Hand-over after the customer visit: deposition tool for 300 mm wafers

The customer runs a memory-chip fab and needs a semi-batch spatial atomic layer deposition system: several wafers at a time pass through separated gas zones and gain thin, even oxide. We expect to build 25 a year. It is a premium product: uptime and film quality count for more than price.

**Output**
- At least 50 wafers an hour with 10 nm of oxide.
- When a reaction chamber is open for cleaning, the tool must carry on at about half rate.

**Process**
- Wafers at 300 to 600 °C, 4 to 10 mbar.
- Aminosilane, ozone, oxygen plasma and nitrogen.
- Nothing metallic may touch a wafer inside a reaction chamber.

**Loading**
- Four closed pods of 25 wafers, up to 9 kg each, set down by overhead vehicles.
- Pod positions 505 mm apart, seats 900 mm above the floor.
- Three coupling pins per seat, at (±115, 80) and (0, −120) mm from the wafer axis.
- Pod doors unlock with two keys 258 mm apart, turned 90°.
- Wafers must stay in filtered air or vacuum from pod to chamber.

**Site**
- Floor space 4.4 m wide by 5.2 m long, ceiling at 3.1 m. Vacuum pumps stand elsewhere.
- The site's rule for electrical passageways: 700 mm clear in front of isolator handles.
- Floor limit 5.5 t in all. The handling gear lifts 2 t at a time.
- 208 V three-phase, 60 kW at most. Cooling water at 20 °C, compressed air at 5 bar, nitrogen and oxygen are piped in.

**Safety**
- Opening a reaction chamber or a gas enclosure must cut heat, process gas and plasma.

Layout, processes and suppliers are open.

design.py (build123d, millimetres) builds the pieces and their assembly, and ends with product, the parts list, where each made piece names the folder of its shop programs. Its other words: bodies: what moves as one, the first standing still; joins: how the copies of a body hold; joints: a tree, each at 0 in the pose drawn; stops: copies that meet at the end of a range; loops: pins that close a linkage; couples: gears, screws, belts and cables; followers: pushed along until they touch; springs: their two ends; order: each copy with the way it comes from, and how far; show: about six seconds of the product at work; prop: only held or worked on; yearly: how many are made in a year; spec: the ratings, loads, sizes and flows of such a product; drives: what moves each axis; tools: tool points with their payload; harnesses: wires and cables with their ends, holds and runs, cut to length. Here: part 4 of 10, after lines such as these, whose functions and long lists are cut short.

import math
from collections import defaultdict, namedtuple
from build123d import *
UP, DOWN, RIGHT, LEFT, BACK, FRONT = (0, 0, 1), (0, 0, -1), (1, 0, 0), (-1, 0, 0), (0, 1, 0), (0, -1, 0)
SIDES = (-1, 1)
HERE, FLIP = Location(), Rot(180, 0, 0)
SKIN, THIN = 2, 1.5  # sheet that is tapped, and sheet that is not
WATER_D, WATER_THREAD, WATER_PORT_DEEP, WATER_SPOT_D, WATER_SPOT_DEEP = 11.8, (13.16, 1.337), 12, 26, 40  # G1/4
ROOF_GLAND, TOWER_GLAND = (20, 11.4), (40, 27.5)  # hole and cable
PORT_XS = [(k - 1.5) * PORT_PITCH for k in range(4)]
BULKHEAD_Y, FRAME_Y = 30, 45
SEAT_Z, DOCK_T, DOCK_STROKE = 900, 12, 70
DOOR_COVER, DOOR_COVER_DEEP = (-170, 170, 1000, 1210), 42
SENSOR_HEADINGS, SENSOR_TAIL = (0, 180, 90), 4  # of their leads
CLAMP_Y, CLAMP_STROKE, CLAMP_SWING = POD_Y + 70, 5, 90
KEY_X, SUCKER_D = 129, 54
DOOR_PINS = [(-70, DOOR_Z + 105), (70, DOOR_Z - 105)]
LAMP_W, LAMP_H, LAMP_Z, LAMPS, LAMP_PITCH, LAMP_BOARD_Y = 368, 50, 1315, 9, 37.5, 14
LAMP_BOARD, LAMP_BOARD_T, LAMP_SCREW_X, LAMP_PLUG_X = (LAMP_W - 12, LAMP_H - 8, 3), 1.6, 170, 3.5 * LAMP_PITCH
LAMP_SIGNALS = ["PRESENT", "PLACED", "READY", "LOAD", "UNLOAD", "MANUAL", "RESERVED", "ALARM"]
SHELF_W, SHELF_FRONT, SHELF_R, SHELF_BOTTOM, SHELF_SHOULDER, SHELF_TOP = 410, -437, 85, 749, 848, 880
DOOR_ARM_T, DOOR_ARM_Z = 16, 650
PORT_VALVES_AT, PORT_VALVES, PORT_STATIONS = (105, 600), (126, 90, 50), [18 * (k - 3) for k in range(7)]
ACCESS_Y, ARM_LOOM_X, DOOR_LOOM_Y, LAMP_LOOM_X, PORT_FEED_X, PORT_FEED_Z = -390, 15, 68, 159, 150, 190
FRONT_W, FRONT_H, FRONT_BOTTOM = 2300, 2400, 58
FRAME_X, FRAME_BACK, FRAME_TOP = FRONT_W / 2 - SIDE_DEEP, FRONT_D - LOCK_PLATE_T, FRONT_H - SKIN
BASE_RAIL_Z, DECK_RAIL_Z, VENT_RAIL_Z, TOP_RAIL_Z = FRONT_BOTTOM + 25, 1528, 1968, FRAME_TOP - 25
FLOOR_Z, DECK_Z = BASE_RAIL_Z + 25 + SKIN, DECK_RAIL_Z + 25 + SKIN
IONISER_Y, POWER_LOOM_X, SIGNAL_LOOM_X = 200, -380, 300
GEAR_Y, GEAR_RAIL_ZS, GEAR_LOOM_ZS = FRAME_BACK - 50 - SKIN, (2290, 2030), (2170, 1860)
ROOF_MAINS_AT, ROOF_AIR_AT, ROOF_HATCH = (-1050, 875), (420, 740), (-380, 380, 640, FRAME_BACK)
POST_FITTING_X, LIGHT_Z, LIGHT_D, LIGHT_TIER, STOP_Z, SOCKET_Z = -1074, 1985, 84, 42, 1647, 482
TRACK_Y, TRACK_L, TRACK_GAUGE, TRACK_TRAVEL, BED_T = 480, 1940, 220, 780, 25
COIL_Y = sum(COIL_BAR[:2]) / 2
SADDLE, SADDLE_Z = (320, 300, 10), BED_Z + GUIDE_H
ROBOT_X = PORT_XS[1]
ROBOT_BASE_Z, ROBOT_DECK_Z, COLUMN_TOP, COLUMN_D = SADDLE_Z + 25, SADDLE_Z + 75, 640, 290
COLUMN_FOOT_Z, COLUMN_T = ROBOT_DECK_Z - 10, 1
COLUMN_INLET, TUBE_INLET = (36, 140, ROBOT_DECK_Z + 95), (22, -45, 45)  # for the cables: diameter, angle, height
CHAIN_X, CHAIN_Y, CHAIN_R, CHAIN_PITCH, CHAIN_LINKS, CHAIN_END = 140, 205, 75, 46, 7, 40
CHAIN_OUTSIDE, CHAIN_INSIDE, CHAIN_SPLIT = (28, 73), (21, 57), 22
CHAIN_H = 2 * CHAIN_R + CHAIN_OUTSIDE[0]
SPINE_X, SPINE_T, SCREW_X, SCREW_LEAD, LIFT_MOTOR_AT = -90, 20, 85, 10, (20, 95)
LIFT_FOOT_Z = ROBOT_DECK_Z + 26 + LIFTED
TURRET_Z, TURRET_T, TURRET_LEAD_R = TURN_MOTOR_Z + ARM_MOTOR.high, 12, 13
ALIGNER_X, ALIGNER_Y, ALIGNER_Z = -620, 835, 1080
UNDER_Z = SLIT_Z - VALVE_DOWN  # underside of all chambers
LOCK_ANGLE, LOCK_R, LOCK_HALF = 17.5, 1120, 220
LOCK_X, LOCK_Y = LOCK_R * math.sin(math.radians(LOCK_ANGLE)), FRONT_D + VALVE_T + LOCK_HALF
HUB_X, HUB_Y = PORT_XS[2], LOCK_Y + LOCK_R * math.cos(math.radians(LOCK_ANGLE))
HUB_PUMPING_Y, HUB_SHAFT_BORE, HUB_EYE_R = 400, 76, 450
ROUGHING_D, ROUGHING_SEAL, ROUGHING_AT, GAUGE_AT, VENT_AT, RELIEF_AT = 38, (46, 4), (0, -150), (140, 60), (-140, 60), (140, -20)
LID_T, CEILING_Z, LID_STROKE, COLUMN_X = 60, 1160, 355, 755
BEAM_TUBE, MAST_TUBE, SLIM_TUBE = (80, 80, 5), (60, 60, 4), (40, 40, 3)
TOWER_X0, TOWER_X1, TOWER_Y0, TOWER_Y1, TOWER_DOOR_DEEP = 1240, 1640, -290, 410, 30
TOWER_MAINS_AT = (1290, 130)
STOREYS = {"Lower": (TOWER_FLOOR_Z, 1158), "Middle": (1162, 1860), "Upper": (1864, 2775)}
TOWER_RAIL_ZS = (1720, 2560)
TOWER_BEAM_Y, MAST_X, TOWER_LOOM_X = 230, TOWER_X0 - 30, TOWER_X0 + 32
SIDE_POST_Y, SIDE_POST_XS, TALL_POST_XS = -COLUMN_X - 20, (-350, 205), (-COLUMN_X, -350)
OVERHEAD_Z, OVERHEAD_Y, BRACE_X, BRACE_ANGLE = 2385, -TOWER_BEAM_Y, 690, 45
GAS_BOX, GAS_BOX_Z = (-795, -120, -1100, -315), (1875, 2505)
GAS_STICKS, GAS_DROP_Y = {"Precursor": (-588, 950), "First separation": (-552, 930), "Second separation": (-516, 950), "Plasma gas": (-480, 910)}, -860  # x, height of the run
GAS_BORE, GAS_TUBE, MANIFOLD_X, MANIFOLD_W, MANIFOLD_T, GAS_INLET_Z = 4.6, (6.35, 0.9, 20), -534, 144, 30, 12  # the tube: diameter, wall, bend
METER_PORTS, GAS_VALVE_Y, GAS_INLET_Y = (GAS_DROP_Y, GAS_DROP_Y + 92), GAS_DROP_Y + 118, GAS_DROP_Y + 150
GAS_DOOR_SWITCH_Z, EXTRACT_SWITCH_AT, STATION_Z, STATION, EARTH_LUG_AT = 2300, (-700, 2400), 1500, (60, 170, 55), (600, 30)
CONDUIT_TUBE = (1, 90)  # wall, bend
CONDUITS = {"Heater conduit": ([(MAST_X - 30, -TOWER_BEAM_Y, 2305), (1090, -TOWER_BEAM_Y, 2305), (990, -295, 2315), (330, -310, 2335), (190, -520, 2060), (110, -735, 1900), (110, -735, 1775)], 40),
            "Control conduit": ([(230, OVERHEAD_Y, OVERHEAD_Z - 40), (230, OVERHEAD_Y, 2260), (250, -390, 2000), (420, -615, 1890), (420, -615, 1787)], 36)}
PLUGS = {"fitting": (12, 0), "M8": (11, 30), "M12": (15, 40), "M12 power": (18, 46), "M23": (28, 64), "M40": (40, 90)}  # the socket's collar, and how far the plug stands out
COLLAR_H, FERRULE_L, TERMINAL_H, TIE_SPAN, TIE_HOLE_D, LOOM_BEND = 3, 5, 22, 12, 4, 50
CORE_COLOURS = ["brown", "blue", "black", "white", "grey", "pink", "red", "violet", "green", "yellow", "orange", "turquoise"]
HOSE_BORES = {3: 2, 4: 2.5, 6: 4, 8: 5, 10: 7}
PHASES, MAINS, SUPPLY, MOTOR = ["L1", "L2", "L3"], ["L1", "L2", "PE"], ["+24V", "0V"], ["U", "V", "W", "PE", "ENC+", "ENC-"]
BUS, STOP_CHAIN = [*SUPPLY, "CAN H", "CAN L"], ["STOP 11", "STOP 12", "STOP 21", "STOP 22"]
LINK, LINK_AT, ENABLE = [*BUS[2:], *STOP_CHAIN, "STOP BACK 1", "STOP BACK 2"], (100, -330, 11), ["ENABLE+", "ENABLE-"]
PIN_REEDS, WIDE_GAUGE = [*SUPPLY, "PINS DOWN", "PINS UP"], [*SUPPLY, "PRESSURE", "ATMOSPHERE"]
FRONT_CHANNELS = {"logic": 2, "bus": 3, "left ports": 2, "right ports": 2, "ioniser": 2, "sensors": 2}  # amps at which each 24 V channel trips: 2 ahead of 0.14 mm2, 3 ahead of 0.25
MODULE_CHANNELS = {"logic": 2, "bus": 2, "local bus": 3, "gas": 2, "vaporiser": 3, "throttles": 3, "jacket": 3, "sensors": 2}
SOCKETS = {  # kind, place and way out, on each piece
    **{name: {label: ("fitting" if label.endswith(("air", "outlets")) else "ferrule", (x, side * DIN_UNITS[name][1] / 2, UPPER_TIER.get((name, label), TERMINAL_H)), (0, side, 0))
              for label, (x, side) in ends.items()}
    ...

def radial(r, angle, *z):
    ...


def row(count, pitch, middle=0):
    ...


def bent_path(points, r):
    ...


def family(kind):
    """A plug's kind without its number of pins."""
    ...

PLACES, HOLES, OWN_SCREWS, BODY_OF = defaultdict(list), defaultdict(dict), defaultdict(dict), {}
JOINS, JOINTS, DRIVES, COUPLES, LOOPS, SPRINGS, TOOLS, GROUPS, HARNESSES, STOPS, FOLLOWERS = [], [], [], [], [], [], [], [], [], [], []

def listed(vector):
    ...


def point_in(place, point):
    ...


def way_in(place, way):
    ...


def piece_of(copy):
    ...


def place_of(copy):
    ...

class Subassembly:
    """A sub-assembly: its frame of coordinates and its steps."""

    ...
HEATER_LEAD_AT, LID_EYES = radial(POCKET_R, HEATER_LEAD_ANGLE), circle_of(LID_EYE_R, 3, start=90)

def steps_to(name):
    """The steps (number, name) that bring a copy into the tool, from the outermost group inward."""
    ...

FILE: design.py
class Harness:
    """Cables and hoses that are tied up together, begun at the step after. Its points are measured in frame; an end is named by its copy and socket.
    pulled: the cables are pulled in one by one and finished in place."""

    def __init__(self, name, after, frame=HERE, pulled=False):
        self.unit, self.spots, self.pins, self.pulled = Subassembly(name, frame), {}, defaultdict(int), pulled
        self.entry = {"name": name, "after": after, "ends": {}, "holds": {}, "runs": [], "wires": [], "cables": []}
        HARNESSES.append(self.entry)

    def waits_for(self, copy):
        """An end or a hold is fitted as soon as its piece is there."""
        begun = steps_to(self.entry["after"])
        for own, other in zip(begun, steps_to(copy)):
            if own != other:
                return {"after": copy} if other[0] > own[0] else {"after": own[1]} if own != begun[-1] else {}
        return {}

    def measure_from(self, frame):
        self.unit = Subassembly(self.unit.name, frame)

    def on(self, copy, point):
        """A point of a piece, in the harness's frame."""
        return tuple(point_in(self.unit.frame.inverse() * place_of(copy), point))

    def add_end(self, name, entry, start, way, via, tied=False):
        self.entry["ends"][name], self.spots[name] = entry, (Vector(start), Vector(way))
        if via:
            self.run(*via, name, **({"cover": "ties"} if tied else {}))
        return name

    def end(self, copy, socket, *via, tied=False, **more):
        """via: the hold from which a branch comes to this end, and the corners on its way."""
        kind, at, out = SOCKETS[piece_of(copy)][socket]
        out = way_in(place_of(copy), out)
        mouth = point_in(place_of(copy), at) + out * COLLAR_H * (family(kind) in PLUGS)
        start = mouth + out * PLUGS.get(family(kind), (0, FERRULE_L * (kind == "ferrule")))[1]
        more = self.waits_for(copy) | ({"fitted_in_place": True} if self.pulled else {}) | more
        return self.add_end(f"{copy} {socket}", {"on": copy, "by": kind, "at": listed(mouth), "out": listed(out), **more}, start, out, via, tied)

    def port(self, name, copy, at, out, *via, d=WATER_THREAD[0]):
        """A hose's fitting, seated on the rim of a tapped port of a made piece."""
        at, out = self.unit.point(Vector(at) + Plane(at, z_dir=out).x_dir * (d / 2 - 3.5)), self.unit.way(out)
        return self.add_end(name, {"on": copy, "by": "fitting", "at": at, "out": out, **self.waits_for(copy)}, at, out, via)

    def inlet(self, name, copy, at, out, d=0):
        """Where a line from the fab comes in through a hole."""
        if d:
            self.through(copy, at, out, d)
        at, out = self.unit.point(at), self.unit.way(out)
        return self.add_end(name, {"by": "open", "at": at, "out": out}, at, out, ())

    def coupling(self, name, valve, way, mate, *via, **more):
        """One half of the inline plug between front end and module, tied to the slit valve at which they dock."""
        at, out = listed(point_in(place_of(valve), LINK_AT)), listed(way_in(place_of(valve), way))
        tie = self.mount(valve, self.on(valve, Vector(LINK_AT) + Vector(way) * 85 + Vector(0, 0, 2)), UP)
        return self.add_end(name, {"by": "M12 8", "at": at, "out": out, "mates": mate, **more}, Vector(at) + Vector(out) * PLUGS["M12"][1], out, (*via, tie))

    def through(self, copy, at, along, d, depth=4):
        """A hole for the harness, which is led through it."""
        self.unit.hole(copy, at, along, d, depth)
        return at

    def fork(self, at, along, **held):
        name = f"h{len(self.entry['holds']) + 1}"
        at, along = self.unit.point(at), self.unit.way(along)
        self.entry["holds"][name], self.spots[name] = {**held, "at": at, "along": along}, (Vector(at), Vector(along).normalized())
        return name

    def tie(self, copy, at, along):
        """A cable tie round the bundle and a bar."""
        return self.fork(at, along, tie=copy, **self.waits_for(copy))

    def mount(self, copy, at, along):
        """A bonded tie mount, on a wall that may not be pierced."""
        return self.fork(at, along, by="glue", on=copy, **self.waits_for(copy))

    def gland(self, copy, size, along):
        """The seal of a cable gland."""
        return self.fork(self.on(copy, (0, 0, size[0])), along, by=copy, **self.waits_for(copy))

    def strap(self, copy, face, along, lift, deep=16):
        """A cable tie through two holes in a plate; lift leads from its face to the bundle's middle."""
        out = Vector(lift).normalized()
        for s in SIDES:
            self.unit.hole(copy, Vector(face) + out.cross(Vector(along)) * (s * TIE_SPAN / 2), -out, TIE_HOLE_D, deep)
        return self.tie(copy, Vector(face) + Vector(lift), along)

    def cut_length(self, a, corners, b):
        """Of a stretch that rounds its corners, or sweeps from one hold into the next."""
        (start, leaves), (stop, arrives) = self.spots[a], self.spots[b]
        if not corners:
            chord = stop - start
            handles = [way * (0.39 * chord.length * (-1 if name in self.entry["holds"] and s * way.dot(chord) < 0 else 1)) for name, way, s in ((a, leaves, 1), (b, arrives, -1))]
            return math.ceil(Edge.make_bezier(start, start + handles[0], stop + handles[1], stop).length + 0.5)
        way = [start, *map(Vector, corners), stop]
        legs = [q - p for p, q in zip(way, way[1:])]
        length = sum(leg.length for leg in legs)
        for leg, following in zip(legs, legs[1:]):
            half = math.radians(leg.get_angle(following)) / 2 + 1e-6
            set_back = min(LOOM_BEND, *(part.length / (1 if part is legs[0] or part is legs[-1] else 2) for part in (leg, following)))
            length -= 2 * set_back * (1 - half / math.tan(half))
        return math.ceil(length + 0.5)

    def run(self, *via, **more):
        """Ends, holds and the corners between them; a number is the length of a loop that moves. Gives the last hold."""
        listing, corners, length = [via[0]], [], 0
        for item in via[1:]:
            if isinstance(item, str):
                listing += [length or self.cut_length(listing[-1], corners, item), *corners, item]
                corners, length = [], 0
            elif isinstance(item, tuple):
                corners.append(self.unit.point(item))
            else:
                length = item
        self.entry["runs"].append({"via": listing, **more})
        return via[-1]

    def cores(self, a, b, nets):
        """Each net takes the next free pin at both ends."""
        for k, net in enumerate(nets):
            self.pins[a] += 1
            self.pins[b] += 1
            yield net, str(self.pins[a]), str(self.pins[b]), "green-yellow" if net == "PE" else CORE_COLOURS[k]

    def cable(self, kind, a, b, nets, amps=0.1):
        self.entry["cables"].append({"kind": f"{len(nets)}x{kind} cable", "from": a, "to": b, "cores": [[*core, amps * (core[0] != "PE")] for core in self.cores(a, b, nets)]})

    def wires(self, size, a, b, nets, amps=0.1):
        self.entry["wires"] += [[net, f"{a}.{here}", f"{b}.{there}", f"{size} {colour}", amps * (net != "PE")] for net, here, there, colour in self.cores(a, b, nets)]

    def singles(self, area, a, b, nets, amps=0):
        """Sheathed single cores."""
        for net in nets:
            self.cable(f"{area} flex", a, b, [net], amps)

    def ready_made(self, kind, d, a, b):
        self.entry["cables"].append({"kind": kind, "d": d, "from": a, "to": b})

    def hose(self, d, a, b, count=1):
        for _ in range(count):
            self.ready_made(f"PU hose {d}x{HOSE_BORES[d]}", d, a, b)

    def gas_hose(self, a, b):
        self.ready_made("PFA hose 6x4", 6, a, b)


def nearest(piece, loom, at):
    """The copy of a piece whose origin lies nearest to a point of the harness."""
    at = Vector(loom.unit.point(at))
    return f"{piece}-{1 + min(range(len(PLACES[piece])), key=lambda k: (PLACES[piece][k].position - at).length)}"


def on_channel(channel, nets):
    """The nets of a cable whose 24 V come through this channel of the circuit protector."""
    return [f"+24V {channel.upper()}" if net == "+24V" else net for net in nets]


def wire_channels(loom, supply, feed, outlets, controller, channels, amps):
    """Only 4 mm2 sees the supply's full 20 A; each channel feeds its own group of the controller's terminals."""
    loom.wires("4 mm2", supply, feed, SUPPLY, amps)
    loom.wires("4 mm2", supply, controller, ["0V"], amps)
    for channel, trip in channels.items():
        loom.wires("0.5 mm2", outlets, controller, on_channel(channel, ["+24V"]), trip)


def wire_slide(loom, valves, axis, slide, near, far):
    """Two hoses and the reed switches' cable, from the hold near the valves to the one at the slide."""
    loom.hose(4, loom.end(valves, axis, near), loom.end(slide, "air", far), 2)
    loom.cable("0.14 flex", loom.end(valves, f"{axis} reeds", near), loom.end(slide, "reeds", far), [*SUPPLY, "IN", "OUT"])


def wire_port(n, frame):
    bulkhead, valves, arm, bracket, cover, clamper = (f"{piece}-{n}" for piece in ("Bulkhead", "Port valve terminal", "Door arm", "Shelf bracket", "Door cover", "Clamp cylinder body"))
    strap = lambda x, z, along: loom.strap(bulkhead, (x, BULKHEAD_Y, z), along, (0, -7, 0))
    loom = Harness(f"port {n} door lift", valves, frame)
    tie = strap(15, 715, RIGHT)
    wire_slide(loom, valves, "lift", f"Door lift cylinder body-{n}", tie, tie)
    x, y, z = loom.on(valves, (PORT_STATIONS[0], 28, 140))
    counter = loom.end(valves, "encoder", tie, (x, 23, 715), (x, y, 700), (x, y, z))
    loom.cable("0.14 screened", counter, loom.end(f"Door lift cylinder body-{n}", "encoder", tie), [*SUPPLY, "CLOCK+", "CLOCK-", "DATA+", "DATA-"])
    loom = Harness(f"port {n} door pull", valves, frame)
    tie = strap(60, 450, DOWN)
    fork = loom.run(tie, 500, (60, 23, 320), (-33, -130, 320), loom.fork((-33, -130, 570), DOWN), cover="spiral")
    wire_slide(loom, valves, "pull", f"Door pull cylinder body-{n}", tie, fork)

    # To the door: a hanging loop, then along the arm
    loom, x, y = Harness(f"port {n} door", f"Key actuator body-{2 * n}", frame), ARM_LOOM_X, DOOR_LOOM_Y
    tie = strap(105, 450, DOWN)
    keys, ejector = loom.end(valves, "keys", tie), loom.end(valves, "ejector", tie)
    top = loom.run(tie, 600, (105, 23, 340), (x, -190, 400), (x, -190, DOOR_ARM_Z), *(loom.tie(arm, (x, at, DOOR_ARM_Z), BACK) for at in (-70, -5)),
                   *(loom.tie(arm, (x, y, z), UP) for z in (740, 885)), cover="spiral")
    fork = loom.run(top, loom.through(cover, (x, y, DOOR_COVER[2]), UP, 20), loom.fork((x, y, 1025), UP))
    mapper = loom.end(f"Mapping sensor-{n}", "lead", fork)
    loom.through(cover, (x, y, DOOR_COVER[3]), DOWN, 12)
    loom.cable("0.14 flex", loom.end(valves, "mapper", tie), mapper, [*SUPPLY, "WAFER"])
    for k, s, (pin_x, pin_z), hold in zip((2 * n - 1, 2 * n), SIDES, DOOR_PINS, (fork, top)):
        loom.hose(3, keys, loom.end(f"Key actuator body-{k}", "air", fork, (x, y, 1120), (s * KEY_X, y, 1120)), 2)
        loom.hose(4, ejector, loom.end(f"Door pin-{k}", "air", hold, (x, y, pin_z - 50), (pin_x, 80, pin_z)))

    # To the dock, under the shelf
    loom = Harness(f"port {n} dock", f"Dock cylinder body-{n}", frame)
    under = loom.mount(bracket, (105, -55, 813), BACK)
    edge = loom.run(under, (105, -128, 790), (22, -128, 790), loom.mount(bracket, (22, -133, 826), UP))
    wire_slide(loom, valves, "dock", f"Dock cylinder body-{n}", under, edge)
    fork = loom.run(under, 270, (105, -110, 790), (50, -140, 740), (-10, CLAMP_Y, 750), loom.fork((-10, CLAMP_Y, 805), UP), cover="spiral")
    loom.hose(4, loom.end(valves, "clamp", under), loom.end(clamper, "air", fork))
    switches, gap_z = loom.end(valves, "switches", under), SEAT_Z - DOCK_T - SENSOR_TAIL / 2
    tie = loom.run(fork, loom.tie(clamper, (-18, CLAMP_Y, 868), UP), loom.mount(f"Dock plate-{n}", (-18, CLAMP_Y - 22, gap_z), FRONT))
    for k in range(3 * n - 2, 3 * n + 1):
        loom.wires("AWG26 flex", switches, loom.end(f"Seat sensor-{k}", "lead", tie), ["+24V", f"SEAT {k}"], 0.01)
    loom.through(f"Shelf cover-{n}", (0, ACCESS_Y, SHELF_TOP), DOWN, 8)
    tie = loom.run(edge, (22, -133, 845), (55, -160, 840), loom.mount(bracket, (55, -270, 833), FRONT))
    loom.wires("AWG26 flex", switches, loom.end(f"Access switch-{n}", "lead", tie, (55, ACCESS_Y + 30, 840), (0, ACCESS_Y, 850)), ["+24V", "ACCESS"], 0.01)

    # To the lamps, behind the bulkhead and past the door
    loom, plug = Harness(f"port {n} lamps", f"@bezel {n}", frame), (LAMP_PLUG_X, 24, LAMP_Z)
    board = loom.add_end("board", {"board": f"Lamp board-{n}", "ref": "J1"}, loom.unit.point(plug), BACK, ())
    tie = loom.run(board, (LAMP_PLUG_X, 58, LAMP_Z), (194, 50, LAMP_Z), *(loom.mount(bulkhead, (194, FRAME_Y + 3, z), DOWN) for z in row(4, -120, 1070)),
                   loom.strap(bulkhead, (LAMP_LOOM_X, FRAME_Y, 805), DOWN, (0, 3, 0)))
    loom.cable("0.14", board, loom.end(valves, "lamps", tie), ["0V", *LAMP_SIGNALS, "+24V"])


def gear_strap(loom, x, z, along, lift):
    return loom.strap("Control plate-1", (x, GEAR_Y, z), along, (0, -lift, 0))


def wire_front_mains():
    """Mains through main switch, breaker and contactor to drives and filter fans; the 24 V supply stays on when the contactor drops."""
    loom, z = Harness("front switchgear", "Pilot valves-1"), GEAR_LOOM_ZS[0]
    tie = gear_strap(loom, -73, z + 10, RIGHT, 10)
    feed, fused, switched = (loom.end("Terminal strip-1", socket, tie) for socket in ("feed", "fused", "switched"))
    for strip, unit, socket in ((feed, "Front breaker-1", "line"), (fused, "Front breaker-1", "load"), (fused, "Contactor-1", "line"), (switched, "Contactor-1", "load")):
        loom.wires("4 mm2", strip, loom.end(unit, socket, tie), PHASES, 14)
    loom.wires("2.5 mm2", loom.end("Terminal strip-1", "controls", tie), loom.end("Power supply-1", "mains", tie), MAINS, 1.5)
    controller = loom.end("Controller-1", "supply", tie)
    left = loom.run(tie, (-140, GEAR_Y - 45, z), loom.fork((-230, GEAR_Y - 45, z), LEFT), cover="ties")
    wire_channels(loom, loom.end("Power supply-1", "out", tie), *(loom.end("Circuit protector-1", socket, left) for socket in ("in", "channels")), controller, FRONT_CHANNELS, 7)
    loom.wires("0.75 mm2", controller, loom.end("Contactor-1", "coil", tie), ["COIL", "0V"], 0.3)
    loom = Harness("front mains", "Roof gland-1", pulled=True)
    inlet = loom.inlet("fab mains", None, (*ROOF_MAINS_AT, FRONT_H + 60), DOWN)
    deck = loom.fork((*ROOF_MAINS_AT, DECK_Z), DOWN, by="Deck grommet-1")
    loom.cable("4", inlet, loom.end("Main switch-1", "line", inlet, loom.gland("Roof gland-1", ROOF_GLAND, DOWN), loom.mount("Corner post-3", (-1095, 930, VENT_RAIL_Z), DOWN), deck), [*PHASES, "PE"], 14)
    loom = Harness("front main switch", "Main switch-1", pulled=True)
    start, (x, y, _), top = loom.end("Main switch-1", "load"), loom.on("Main switch-1", SOCKETS["Main switch"]["load"][1]), TOP_RAIL_Z + 12
    deck = loom.fork((x, y, DECK_Z), UP, by="Deck grommet-1")
    ties = [*(loom.mount("Corner post-3", (x, 930, at), UP) for at in (1850, 2200)), (x, 930, top - 27), *(loom.mount("Long rail-8", (at, 930, z), RIGHT) for at, z in ((-900, top - 27), (-680, top - 27), (-450, top))),
            loom.mount("Control plate-1", (-200, GEAR_Y - 8, top), RIGHT), (*loom.on("Terminal strip-1", SOCKETS["Terminal strip"]["inlet"][1])[:2], top)]
    loom.cable("4", start, loom.end("Terminal strip-1", "inlet", start, deck, *ties), [*PHASES, "PE"], 14)

    loom = Harness("front loads", "Pilot valves-1")
    left, right = gear_strap(loom, -110, z - 10, RIGHT, 6), gear_strap(loom, 95, z, RIGHT, 6)
    loads = loom.end("Terminal strip-1", "loads", left, tied=True)
    loom.run(loads, right)
    for k, hold in enumerate((left, loads, right), 1):
        loom.wires("2.5 mm2", loads, loom.end(f"Servo drive-{k}", "mains", hold), [PHASES[k - 1], PHASES[k % 3], "PE"], 6)
    for k, (s, hold) in enumerate(zip(SIDES, (left, right)), 1):
        tie = loom.run(hold, (s * 318, GEAR_Y - 6, z), gear_strap(loom, s * 318, GEAR_RAIL_ZS[1], DOWN, 5))
        loom.cable("2.5", loads, loom.end(f"Fan filter unit-{k}", "mains", tie), MAINS, 0.6)
    loom = Harness("front drive bus", "Pilot valves-1")
    bus = loom.end("Controller-1", "local bus")
    for unit in ("Servo drive-1", "Servo drive-2", "Servo drive-3", "Pilot valves-1"):
        loom.cable("0.25 screened", bus, loom.end(unit, "bus", bus), on_channel("bus", BUS), 0.5)


def wire_front_motors():
    """The drives' cables, down the rear wall to robot, aligner and vacuum arms."""
    loom, x = Harness("front motors", "@front robot", pulled=True), POWER_LOOM_X
    ties = [gear_strap(loom, at, GEAR_LOOM_ZS[1], RIGHT, lift) for at, lift in ((-295, 14), (-135, 12), (25, 9))]
    drives = [loom.end(f"Servo drive-{k}", "motors", tie) for k, tie in enumerate(ties, 1)]
    loom.through("Filter deck-1", (x, 915, DECK_Z), DOWN, 40)
    rail = loom.run(*ties[::-1], (x, 920, GEAR_LOOM_ZS[1]), loom.mount("Long rail-6", (x, 923, 1515), DOWN), cover="braid")

    # Aligner
    wall = loom.run(rail, *(loom.mount("Lock plate-1", (x, 972, z), DOWN) for z in (1260, 1080)), cover="ties")
    side = loom.run(wall, (x, 972, 990), loom.mount("Lock plate-1", (-680, 982, 990), LEFT))
    loom.cable("0.5 screened robot", drives[1], loom.end("Aligner motor case-1", "lead", side, (-750, 982, 990), (-750, ALIGNER_Y, 1023)), MOTOR, 1)
    loom.cable("0.25 screened", drives[1], loom.end("Edge sensor-1", "lead", side, (-860, 982, 990), (-860, ALIGNER_Y, 1125)), [*SUPPLY, "EDGE"])
    foot = loom.run(wall, *(loom.mount("Lower rear panel-1", (x, 975, z), DOWN) for z in (800, 520)), cover="ties")

    # Vacuum arms
    tie = loom.run(foot, loom.mount("Lower rear panel-1", (-250, 977, 400), RIGHT))
    loom.measure_from(Pos(HUB_X, HUB_Y))
    y = FRAME_BACK - HUB_Y
    leg = loom.run(tie, (-380, y - 80, 400), (-258, y - 80, 400), loom.through("Lower rear panel-1", (-258, y, 400), BACK, 50), (-258, y + 100, 400),
                   loom.mount("Slit valve body-1", loom.on("Slit valve body-1", (-20, -582, 40)), BACK), loom.mount("Stand leg-3", (-258, -300, 400), BACK), cover="braid")
    top = loom.run(leg, (-258, -200, 400), (-300, -220, 540), *(loom.mount("Stand leg-3", (-300, -261, z), UP) for z in (680, 800)),
                   (-300, -258, 870), (-580, -100, 940), loom.mount("Transfer chamber-1", (-569, -100, 1130), UP), (-569, -100, 1320), (-450, 0, 1285),
                   loom.mount("Transfer lid-1", (-320, 0, 1275), RIGHT), loom.mount("End cup-2", (-134, 0, 1556), UP), cover="braid")
    for k, via in enumerate(([leg, (-258, -200, 400), (0, 0, 450)], [top, (-134, 0, 1750), (0, 0, 1750)]), 1):
        plug = loom.end(f"Motor feedthrough-{k}", "outside", *via)
        for source in (drives[k], drives[2]):
            loom.cable("0.5 screened robot", source, plug, MOTOR, 2)
    loom.measure_from(HERE)
    wire_robot(loom, foot, *drives[:2])

def wire_robot(loom, foot, first, second):
    """Through the drag chain onto the saddle, round the column in a loop for the lift, and up the lift tube."""
    y, z, clamp_x = TRACK_Y + CHAIN_Y, FLOOR_Z + CHAIN_OUTSIDE[0] / 2, CHAIN_X - CHAIN_END - 10
    fixed = loom.run(foot, loom.mount("Lower rear panel-1", (POWER_LOOM_X, 977, 270), DOWN), (POWER_LOOM_X, 970, z), loom.tie("Floor grille-1", (POWER_LOOM_X, 820, FLOOR_Z + 9), FRONT), (POWER_LOOM_X, y, z),
                     *(loom.strap("Floor grille-1", (x, y, FLOOR_Z), RIGHT, (0, 0, lift)) for x, lift in ((-200, 9), (clamp_x, 11.7))), cover="ties")
    length = round(2 * (CHAIN_X + CHAIN_LINKS * CHAIN_PITCH - clamp_x) - ROBOT_X + math.pi * (CHAIN_R + 4))
    loom.measure_from(Pos(ROBOT_X, TRACK_Y))
    moving = loom.run(fixed, length, loom.strap("Chain bracket-1", (clamp_x, CHAIN_Y, FLOOR_Z + CHAIN_H + 1), RIGHT, (0, 0, -9)), chain=True)
    z = COLUMN_INLET[2]
    fork = loom.run(moving, loom.fork((-50, CHAIN_Y, z), LEFT))
    edge = loom.run(fork, (-165, CHAIN_Y, z + 15), (-150, 55, z + 25), loom.strap("Column cover-1", radial(COLUMN_D / 2 + COLUMN_T, 160, z - 50), DOWN, radial(4, 160, 0)),
                    (-147, 52, 250), (-220, 42, 230), (-215, COIL_Y, SADDLE_Z + 6), loom.mount("Saddle-1", (-150, COIL_Y, SADDLE_Z + 6), RIGHT))
    loom.cable("0.5 screened robot", first, loom.end("Linear motor coil-1", "lead", edge), MOTOR, 3)
    loom.cable("0.5 screened robot", first, loom.end("Lift motor case-1", "lead", fork, (-175, CHAIN_Y, z), *((x, LIFT_MOTOR_AT[1], z) for x in (-175, -110))), [*MOTOR, "BRAKE+", "BRAKE-"], 2.6)
    spine = loom.run(fork, (-112, CHAIN_Y, z), (-112, 90, z),
                     *(loom.strap("Robot spine-1", (SPINE_X - SPINE_T, *at), (0, -1, 1), (-7, 0, 0), SPINE_T) for at in ((36, 365), (-38, 425))))
    d, angle, z = TUBE_INLET
    z += LIFT_FOOT_Z
    loom.through("Lift tube-1", radial(41, angle, z), radial(-1, angle, 0), d, 20)
    tube = loom.run(spine, 350, (-110, -70, 450), (-60, -115, 460), (20, -130, 490), (70, -80, z), loom.mount("Lift tube-1", radial(36, angle, z + 2), radial(1, angle, 0)), cover="spiral")
    fork = loom.run(tube, loom.fork((0, 0, z + 45), UP))
    loom.cable("0.25 robot", first, loom.end("Arm motor stator-1", "lead", fork, pitch=1.5, after="Lift head-1"), MOTOR, 1.5)
    at = loom.unit.point((0, 0, z + 90))
    strip = loom.add_end("reach motor's jacket", {"by": "strip", "at": at, "along": UP, "body": "robot lift"}, at, DOWN, [fork])
    loom.cable("0.25 robot", second, strip, MOTOR, 1.5)
    loom.pins[strip] = 0
    loom.wires("AWG24 PTFE", strip, loom.end("Arm motor stator-2", "lead", strip, (0, 0, TURRET_Z + 3), (0, -TURRET_LEAD_R, TURRET_Z + 3), pitch=1, after="Turret-1"), MOTOR, 1.5)


def wire_slit_valve(loom, valve, signals, air, *via):
    fork = loom.run(*via, loom.on(valve, (130, -600, 37)), loom.fork(loom.on(valve, (130, -540, 37)), UP))
    loom.cable("0.25", signals, loom.end(valve, "pilot", fork), on_channel("sensors", [*SUPPLY, "OPEN", "IS OPEN", "IS SHUT"]))
    loom.hose(6, air, loom.end(valve, "air", fork))


def wire_pumping(loom, at, signals, air, front, back):
    """The roughing valve, gauge and vent valve round the point at; front and back lead to them."""
    valve, gauge, vent = (nearest(piece, loom, Vector(at) + Vector(*off, UNDER_Z)) for piece, off in (("Roughing valve", ROUGHING_AT), ("Wide range gauge", GAUGE_AT), ("Purge valve", VENT_AT)))
    loom.hose(4, air, loom.end(valve, "air", *front, loom.on(valve, (0, 0, -260))))
    loom.cable("0.14 screened", signals, loom.end(gauge, "signal", *back, loom.on(gauge, (0, 0, -200))), on_channel("sensors", WIDE_GAUGE))
    loom.hose(4, air, loom.end(vent, "air", *back, loom.on(vent, (0, 0, 200))))


def wire_front_signals():
    """24 V, bus, stop chain and air: forward between the filters to the ports and the light tower, and down the rear wall to the transfer section."""
    loom, x, (upper, lower) = Harness("front signals", "Pilot valves-1", pulled=True), SIGNAL_LOOM_X, GEAR_LOOM_ZS
    deck = lambda at, along, lift: loom.strap("Filter deck-1", (*at, DECK_Z), along, (0, 0, lift))
    first = gear_strap(loom, 250, upper, RIGHT, 14)
    inputs, bus = loom.end("Controller-1", "inputs", first), loom.end("Controller-1", "bus", first)
    below = loom.run(first, gear_strap(loom, 345, GEAR_RAIL_ZS[1], DOWN, 14), gear_strap(loom, x, lower, DOWN, 16))
    air = loom.end("Pilot valves-1", "outlets", below)
    feed = Harness("front air", "Pilot valves-1")
    inlet = feed.inlet("fab air", "Roof-1", (*ROOF_AIR_AT, FRAME_TOP + THIN), DOWN, 12)
    feed.hose(8, inlet, feed.end("Pilot valves-1", "air", inlet, (*ROOF_AIR_AT, 2120), (275, 740, 2120), (275, 906, 2120)))

    # Light tower, stop button, ioniser and ports
    ahead = loom.run(below, (x, 915, 1720), (0, 860, 1570), *(deck((0, y), FRONT, 12) for y in (740, 520, 300)), cover="ties")
    left = loom.run(ahead, *(deck((at, 150), LEFT, 5) for at in (-150, -450, -750)), cover="ties")
    ioniser = loom.end("Ioniser bar-1", "supply", left, (-890, 170, 1590), loom.through("Filter deck-1", (-900, 195, DECK_Z), DOWN, 20), (-900, IONISER_Y, 1523))
    loom.cable("0.25", inputs, ioniser, on_channel("ioniser", [*SUPPLY, "FAULT"]), 0.4)
    post = loom.through("Corner post-1", (POST_FITTING_X, FRAME_Y + 50, 1760), FRONT, 24, 50)
    fork = loom.run(left, deck((-980, 130), LEFT, 5), loom.mount("Corner post-1", (POST_FITTING_X, 100, 1660), UP), (POST_FITTING_X, 125, 1760), post, loom.fork((POST_FITTING_X, 55, 1760), FRONT), cover="braid")
    loom.cable("0.25", inputs, loom.end("Stop button-1", "lead", fork, (POST_FITTING_X, 28, 1760)), STOP_CHAIN)
    loom.cable("0.25", inputs, loom.end("Signal light body-1", "lead", fork, *((POST_FITTING_X, 28, z) for z in (1760, LIGHT_Z + 100))), ["0V", "CLEAR", "GREEN", "RED"])
    loom.through("Filter deck-1", (0, 125, DECK_Z), DOWN, 40)
    mullion = loom.run(ahead, (0, 125, 1600), *(loom.mount("Mullion-2", (0, 106, z), DOWN) for z in row(4, -370, 845)), cover="braid")
    floor = lambda at: loom.strap("Floor grille-1", (at, 120, FLOOR_Z), RIGHT, (0, 0, 9))
    xs = [at + PORT_FEED_X for at in PORT_XS]
    third = loom.run(mullion, floor(xs[2] - 90))
    for n, (feed_x, via) in enumerate(zip(xs, ([mullion, floor(-200), floor(xs[0] + 90)], [mullion, (0, 106, 180)], [third], [third, floor(xs[3] - 90)])), 1):
        top = loom.run(*via, (feed_x, 120, 150), (feed_x, 23, PORT_FEED_Z), *(loom.strap(f"Bulkhead-{n}", (feed_x, BULKHEAD_Y, z), UP, (0, -7, 0)) for z in (280, 420)))
        loom.cable("0.25 screened", bus, loom.end(f"Port valve terminal-{n}", "bus", top), on_channel("left ports" if n < 3 else "right ports", BUS), 0.5)
        loom.hose(6, air, loom.end(f"Port valve terminal-{n}", "air", top))

    # Service door
    loom.through("Filter deck-1", (x, 915, DECK_Z), DOWN, 40)
    rail = loom.run(below, loom.mount("Long rail-6", (x, 923, 1515), DOWN), cover="braid")
    side = loom.run(rail, (x, 920, 1460), *(loom.mount("Long rail-6", (at, 935, 1515), RIGHT) for at in (600, 980)))
    loom.cable("0.25", inputs, loom.end("Door switch-1", "lead", side, (1137, 900, 1472)), STOP_CHAIN)

    # Locks and transfer chamber
    fork = loom.run(rail, loom.mount("Lock plate-1", (x, 972, 1260), DOWN), loom.mount("Lock plate-1", (x, 972, 960), DOWN), (x, 945, 790),
                    loom.through("Lower rear panel-1", (x, FRAME_BACK, 790), BACK, 50), loom.fork((x, 1090, 790), BACK), cover="braid")
    for k, s in enumerate(SIDES, 1):
        loom.measure_from(Pos(HUB_X + s * LOCK_X, LOCK_Y))
        x = -34 * s
        branch = loom.run(fork, loom.fork((-150 * s, -90, 790), RIGHT), cover="ties")
        tie = loom.run(branch, loom.mount(f"Pin cylinder body-{k}", (x, 0, 790), BACK))
        front, back = [branch, (-95 * s, -90, 780)], [tie, (x, 60, 790)]
        wire_pumping(loom, (0, 0), inputs, air, front, back)
        loom.hose(4, air, loom.end(f"Pin cylinder body-{k}", "air", *back, (x, 60, 700), (0, 0, 700)), 2)
        loom.cable("0.14", inputs, loom.end(f"Pin cylinder body-{k}", "reeds", *back, (x, 70, 695), (0, 16, 695)), on_channel("sensors", PIN_REEDS))
        wire_slit_valve(loom, f"Slit valve body-{2 * k - 1}", inputs, air, *back, (x, 100, 530))
        wire_slit_valve(loom, f"Slit valve body-{2 * k}", inputs, air, *front, (-95 * s, -120, 530))
    loom.measure_from(Pos(HUB_X, HUB_Y))
    leg = loom.run(fork, loom.mount("Slit valve body-3", loom.on("Slit valve body-3", (-158, -338, 37)), radial(1, 90 + LOCK_ANGLE, 0)), (50, -480, 790), (263, -380, 790),
                   *(loom.mount(f"Stand leg-{k}", (263, y, 790), BACK) for k, y in ((4, -300), (1, 300))), cover="ties")
    wire_pumping(loom, (0, HUB_PUMPING_Y), inputs, air, [leg, (263, 370, 790), (100, 370, 730)], [leg, (263, 460, 790)])

    # Bus and both channels of the stop chain go on to each module's safety relay, and its own stop comes back
    for hand, valve, via in (("left", "Slit valve body-5", [(263, 400, 760), (-263, 400, 600)]), ("right", "Slit valve body-7", [(263, 390, 770), (390, 340, 600)])):
        plug = loom.coupling(f"{hand} link", valve, FRONT, f"{hand} module.front link", leg, *via, loom.on(valve, (LINK_AT[0], -528, LINK_AT[2])), after=f"@{hand} module")
        loom.cable("0.25 screened", bus, plug, LINK)


def wire_sealed_motors():
    """From each feedthrough to its stator; in a vacuum arm the first stator passes the second one's leads on."""
    for k, (motor, after) in enumerate((("Vacuum motor stator-1", "Vacuum motor stator-2"), ("Vacuum motor stator-3", "Vacuum motor stator-4"), ("Table motor stator-1", None), ("Table motor stator-2", None)), 1):
        loom = Harness(f"motor leads {k}", f"@motor feedthrough {k}" if after else f"Motor feedthrough-{k}")
        pins = loom.end(f"Motor feedthrough-{k}", "inside")
        loom.wires("AWG22 PTFE", pins, loom.end(motor, "lead", pins, pitch=1), MOTOR * (2 if after else 1), 2)
        if after:
            loom = Harness(f"onward leads {k}", motor)
            pins = loom.end(motor, "onward", pitch=1, fitted_in_place=True)
            loom.wires("AWG22 PTFE", pins, loom.end(after, "foot", pins, pitch=1), MOTOR, 2)


def wire_heater(n, hand, frame):
    """From the heater controller through mast, conduit and junction box, down the side post and under the reactor."""
    loom, (corners, d) = tower_harness(f"{hand} heater", n, frame), CONDUITS["Heater conduit"]
    (x, y, z), (drop_x, drop_y, top) = corners[0], corners[-1]
    loom.through(f"Upper tower wrap-{n}", (TOWER_X0, y, z), RIGHT, 50)
    loom.through(f"Mast-{2 * n}", (x, y, z), RIGHT, d - 4, MAST_TUBE[0])
    for at in (top, 1569):
        loom.through(f"Junction box-{n}", (drop_x, drop_y, at), DOWN, d - 4)
    zones = loom.end(f"Heater controller-{n}", "zones")
    mouth = loom.run(zones, (1290, -110, z), (1380, y + 50, z), (1340, y, z), loom.fork((x + 20, y, z), LEFT), cover="braid")
    drop = loom.run(mouth, round(bent_path(corners, CONDUIT_TUBE[1]).length + 40), *corners[1:-1], loom.fork((drop_x, drop_y, top - 20), DOWN), **{"in": f"Heater conduit-{n}"})
    case = loom.run(drop, (drop_x, drop_y, 1520), loom.mount(f"Side post-{n}", (170, SIDE_POST_Y, 1250), DOWN), (80, -765, 1030), loom.mount(f"Reactor leg-{4 * n - 3}", (85, -COLUMN_X, 860), DOWN),
                    (85, -COLUMN_X, 720), (-155, -300, 720), loom.mount(f"Table motor case-{n}", (-155, 0, 720), BACK), cover="braid")
    plug = loom.end(f"Heater feedthrough-{n}", "zones", case, (-155, HEATER_LEAD_AT[1], 720), (*HEATER_LEAD_AT, 740))
    for pair in ((1, 2), (3, 4)):
        loom.cable("6 silicone", zones, plug, [f"ZONE {zone}{end}" for zone in pair for end in "AB"], 21.6)

    # Type K extension cable: a pair for each zone, and one of its own for the limiter
    fork = loom.run(case, (-165, 80, 720), loom.fork((-195, HEATER_LEAD_AT[1], 860), UP))
    couples, limit = (loom.end(f"Heater feedthrough-{n}", socket, fork, (-200, HEATER_LEAD_AT[1], UNDER_Z - drop)) for socket, drop in (("thermocouples", 8), ("limit", 28)))
    loom.cable("0.25 screened", zones, couples, [f"ZONE {zone} K{pole}" for zone in (1, 2, 3, 4) for pole in "+-"], 0)
    loom.cable("0.25 screened", loom.end(f"Temperature limiter-{n}", "sensor", mouth, (1365, y - 15, z), (1365, y - 15, 2420)), limit, ["LIMIT K+", "LIMIT K-"], 0)


def tower_harness(name, n, frame):
    return Harness(name, f"Isolator block-{n}", frame, pulled=True)


def tower_mount(loom, n, y, z, along, lift):
    storey = next(name for name, (bottom, top) in STOREYS.items() if bottom < z < top)
    return loom.mount(f"{storey} tower wrap-{n}", (TOWER_X0 + SKIN + lift, y, z), along)


def wire_interlock(loom, relay, cover, *via, kind="0.25"):
    """Both contacts of the safety switch that is nearest to the last hold or corner."""
    last = via[-1] if isinstance(via[-1], tuple) else tuple(point_in(loom.unit.frame.inverse(), loom.spots[via[-1]][0]))
    loom.cable(kind, relay, loom.end(nearest("Interlock switch", loom, last), "lead", *via), [f"{cover} {contact}" for contact in (11, 12, 21, 22)])


def wire_tower(n, hand, frame):
    """Mains through the 80 A main breaker and the contactor to the heaters, and on through the 20 A breaker to the other loads; a 6 A breaker beside the main one
    feeds the 24 V supply. The safety relay holds the contactor in, and powers the gas valves' pilots."""
    contactor, supply, strip, controller, protector = (f"{piece}-{n + 1}" for piece in ("Contactor", "Power supply", "Terminal strip", "Controller", "Circuit protector"))
    breaker, isolators, x, shelf = f"Breaker-{n}", f"Isolator block-{n}", TOWER_LOOM_X, STOREYS["Upper"][0]
    wall = lambda *place: tower_mount(loom, n, *place)
    loom = tower_harness(f"{hand} mains", n, frame)
    inlet = loom.inlet("fab mains", None, (*TOWER_MAINS_AT, FRONT_BOTTOM), UP)
    tie = loom.run(inlet, loom.gland(f"Tower gland-{n}", TOWER_GLAND, UP), loom.strap(f"Lower tower wrap-{n}", (TOWER_X0 + SKIN, TOWER_MAINS_AT[1], 560), UP, (15, 0, 0)))
    loom.through(f"Tower shelf-{3 * n - 2}", (1578, 20, STOREYS["Lower"][1] + 14), DOWN, 40)
    loom.cable("35", inlet, loom.end(isolators, "line", tie, (1260, TOWER_MAINS_AT[1], 680), (1578, 20, 1020)), [*PHASES, "PE"], 66)
    loom = tower_harness(f"{hand} main isolator", n, frame)
    main = loom.end(isolators, "load")
    loom.singles(25, main, loom.end(contactor, "line", main, (1580, 50, 1690), (1480, -50, 1690), (1400, -151, 1600), (x, -151, 1600)), PHASES, 66)
    loom.singles(16, main, loom.end(strip, "inlet", main, (1580, 50, 1810), (x, 50, 1810)), ["PE"])
    loom = tower_harness(f"{hand} control isolator", n, frame)
    main = loom.end(isolators, "controls")
    loom.cable("2.5", main, loom.end(supply, "mains", main, (1580, 110, 1560), (x, -81, 1590)), MAINS, 2)
    loom = tower_harness(f"{hand} contactor", n, frame)
    tie = wall(-30, 1530, BACK, 13)
    loom.singles(25, loom.end(contactor, "load", tie), loom.end(strip, "switched", tie), PHASES, 66)
    loom = tower_harness(f"{hand} breaker", n, frame)
    tie = wall(-80, 1560, BACK, 8)
    for a, b in (("feed", "line"), ("fused", "load")):
        loom.cable("4", loom.end(strip, a, tie), loom.end(breaker, b, tie), PHASES, 16)
    loom = tower_harness(f"{hand} upper loads", n, frame)
    loads = loom.end(strip, "upper loads")
    tie = loom.run(loads, (x, 100, 1800), (x, 222, shelf - 40), wall(222, 2050, UP, 16), wall(120, 2250, UP, 16), cover="ties")
    loom.singles(25, loads, loom.end(f"Heater controller-{n}", "mains", tie, tied=True), [*PHASES, "PE"], 50)
    loom.cable("4", loads, loom.end(f"Servo drive-{n + 3}", "mains", tie, (x, 120, 2320), (x + 40, 200, 2335), (x + 40, 385, 2335), wall(385, 2450, UP, 6), wall(385, 2640, UP, 6),
                                      (x - 20, 385, 2730), wall(260, 2730, FRONT, 6), (x, 130, 2730)), ["L3", "L1", "PE"], 6)
    loom = tower_harness(f"{hand} 24 V", n, frame)
    tie = wall(10, 1600, BACK, 7)
    beside = loom.run(tie, wall(200, 1600, BACK, 7), cover="ties")
    power = loom.end(controller, "supply", beside, wall(250, 1600, BACK, 7), (x, 345, 1620), (x, 345, shelf), wall(345, 2050, UP, 6), wall(345, 2300, UP, 6), tied=True)
    left = loom.run(tie, wall(-190, 1600, FRONT, 7), cover="ties")
    wire_channels(loom, loom.end(supply, "out", tie), *(loom.end(protector, socket, left) for socket in ("in", "channels")), power, MODULE_CHANNELS, 16)
    relay = loom.end(f"Safety relay-{n}", "coil", beside, (1320, 225, 1600))
    loom.wires("0.75 mm2", relay, loom.end(contactor, "coil", tie), ["COIL", "0V"], 0.3)
    loom.wires("0.5 mm2", relay, loom.end(f"Pilot valves-{n + 1}", "gas supply", relay), ["GAS +24V", "GAS 0V"], 0.3)


def wire_overhead(n, hand, frame):
    """Bus, pilot air and safety loops, inside the overhead beam to the display and the gas box."""
    loom, x = tower_harness(f"{hand} overhead", n, frame), TOWER_LOOM_X
    wall = lambda *place: tower_mount(loom, n, *place)
    air, ties = loom.end(f"Pilot valves-{n + 1}", "upper outlets"), [wall(y, 2380, BACK, 11) for y in (160, 60, -90)]
    riser = loom.run(air, (x, 184, 1805), (x, 255, 1830), wall(255, 2050, UP, 10), cover="ties")
    loom.run(riser, wall(255, 2280, UP, 10), *ties, cover="ties")
    relay = loom.end(f"Safety relay-{n}", "upper loops", riser, (x, 261, 1900))
    bus = loom.end(f"Controller-{n + 1}", "local bus", ties[0])
    loom.wires("0.5 mm2", bus, loom.end(f"Cabinet fan-{n}", "lead", ties[2], (1280, -270, 2440), (1300, -276, 2558)), on_channel("local bus", SUPPLY), 0.25)
    above = loom.run(ties[0], (x - 10, 215, 2383), (x + 40, 280, 2400), (x + 40, 350, 2400), wall(350, 2490, UP, 4), (x - 14, 350, TOWER_RAIL_ZS[1]), (x - 20, 350, 2700), wall(250, 2700, FRONT, 4))
    nodes = [loom.end(f"Servo drive-{n + 3}", "bus", above, (x, 155, 2700)), loom.end(f"Heater controller-{n}", "bus", ties[1]), relay]
    loom.cable("0.25", relay, nodes[1], ENABLE)
    loom.cable("0.25", relay, loom.end(f"Temperature limiter-{n}", "contact", ties[2], (x, -238, 2440)), [*SUPPLY, "TOO HOT 11", "TOO HOT 12"])
    beam, y, z, (corners, d) = f"Overhead beam-{n}", OVERHEAD_Y, OVERHEAD_Z, CONDUITS["Control conduit"]
    mouth = loom.run(ties[2], (1320, y + 50, z), (1320, y, z), loom.through(f"Upper tower wrap-{n}", (TOWER_X0, y, z), RIGHT, 50), loom.fork((TOWER_X0 - 100, y, z), LEFT), cover="braid")
    tee = loom.run(mouth, loom.fork((corners[0][0] + 60, y, z), LEFT), cover="sleeve")
    loom.through(beam, corners[0], UP, d - 6, 6)
    loom.through(f"Control box-{n}", corners[-1], DOWN, d - 6)
    drop = loom.run(tee, (corners[0][0], y, z), *corners[1:-1], loom.fork((*corners[-1][:2], corners[-1][2] - 15), DOWN), **{"in": f"Control conduit-{n}"})
    nodes.append(loom.run(drop, loom.on(f"Zone display-{n}", (-100, 1640, -110)), loom.end(f"Zone display-{n}", "lead"), cover="sleeve"))
    loom.through(beam, (MANIFOLD_X, y - 40, z), BACK, 40, 6)
    tail = loom.run(tee, loom.fork((MANIFOLD_X + 70, y, z), LEFT), cover="sleeve")
    fork = loom.run(tail, (MANIFOLD_X, y, z), loom.through(f"Gas box wrap-{n}", (MANIFOLD_X, GAS_BOX[3], z), FRONT, 40), (MANIFOLD_X, GAS_BOX[3] - 60, z),
                    loom.mount(f"Gas box wrap-{n}", (MANIFOLD_X, GAS_BOX[3] - 12, 2230), DOWN), loom.fork((MANIFOLD_X, -620, 2140), FRONT), cover="braid")
    for gas, (x, run) in GAS_STICKS.items():
        nodes.append(loom.end(nearest("Vaporiser" if gas == "Precursor" else "Flow controller", loom, (x, sum(METER_PORTS) / 2, GAS_BOX_Z[0])), "bus", fork))
        loom.hose(4, air, loom.end(nearest("Gas valve", loom, (x, GAS_VALVE_Y, GAS_BOX_Z[0])), "air", fork))
    wall_x = GAS_BOX[1] - SKIN - 6
    side = loom.run(fork, (MANIFOLD_X, -670, 2140), (wall_x - 60, -560, GAS_DOOR_SWITCH_Z), (wall_x, -560, GAS_DOOR_SWITCH_Z), loom.mount(f"Gas box wrap-{n}", (wall_x, -640, GAS_DOOR_SWITCH_Z), FRONT))
    loom.cable("0.25", relay, loom.end(f"Extract switch-{n}", "lead", side), ["EXTRACT 13", "EXTRACT 14"])
    wire_interlock(loom, relay, "GAS DOOR", side, loom.mount(f"Gas box wrap-{n}", (wall_x, -930, GAS_DOOR_SWITCH_Z), FRONT))
    for node in nodes:
        channel, amps = ("vaporiser", 2) if "Vaporiser" in node else ("gas" if "Flow" in node else "local bus", 0.5)
        loom.cable("0.25 screened", bus, node, on_channel(channel, BUS), amps)
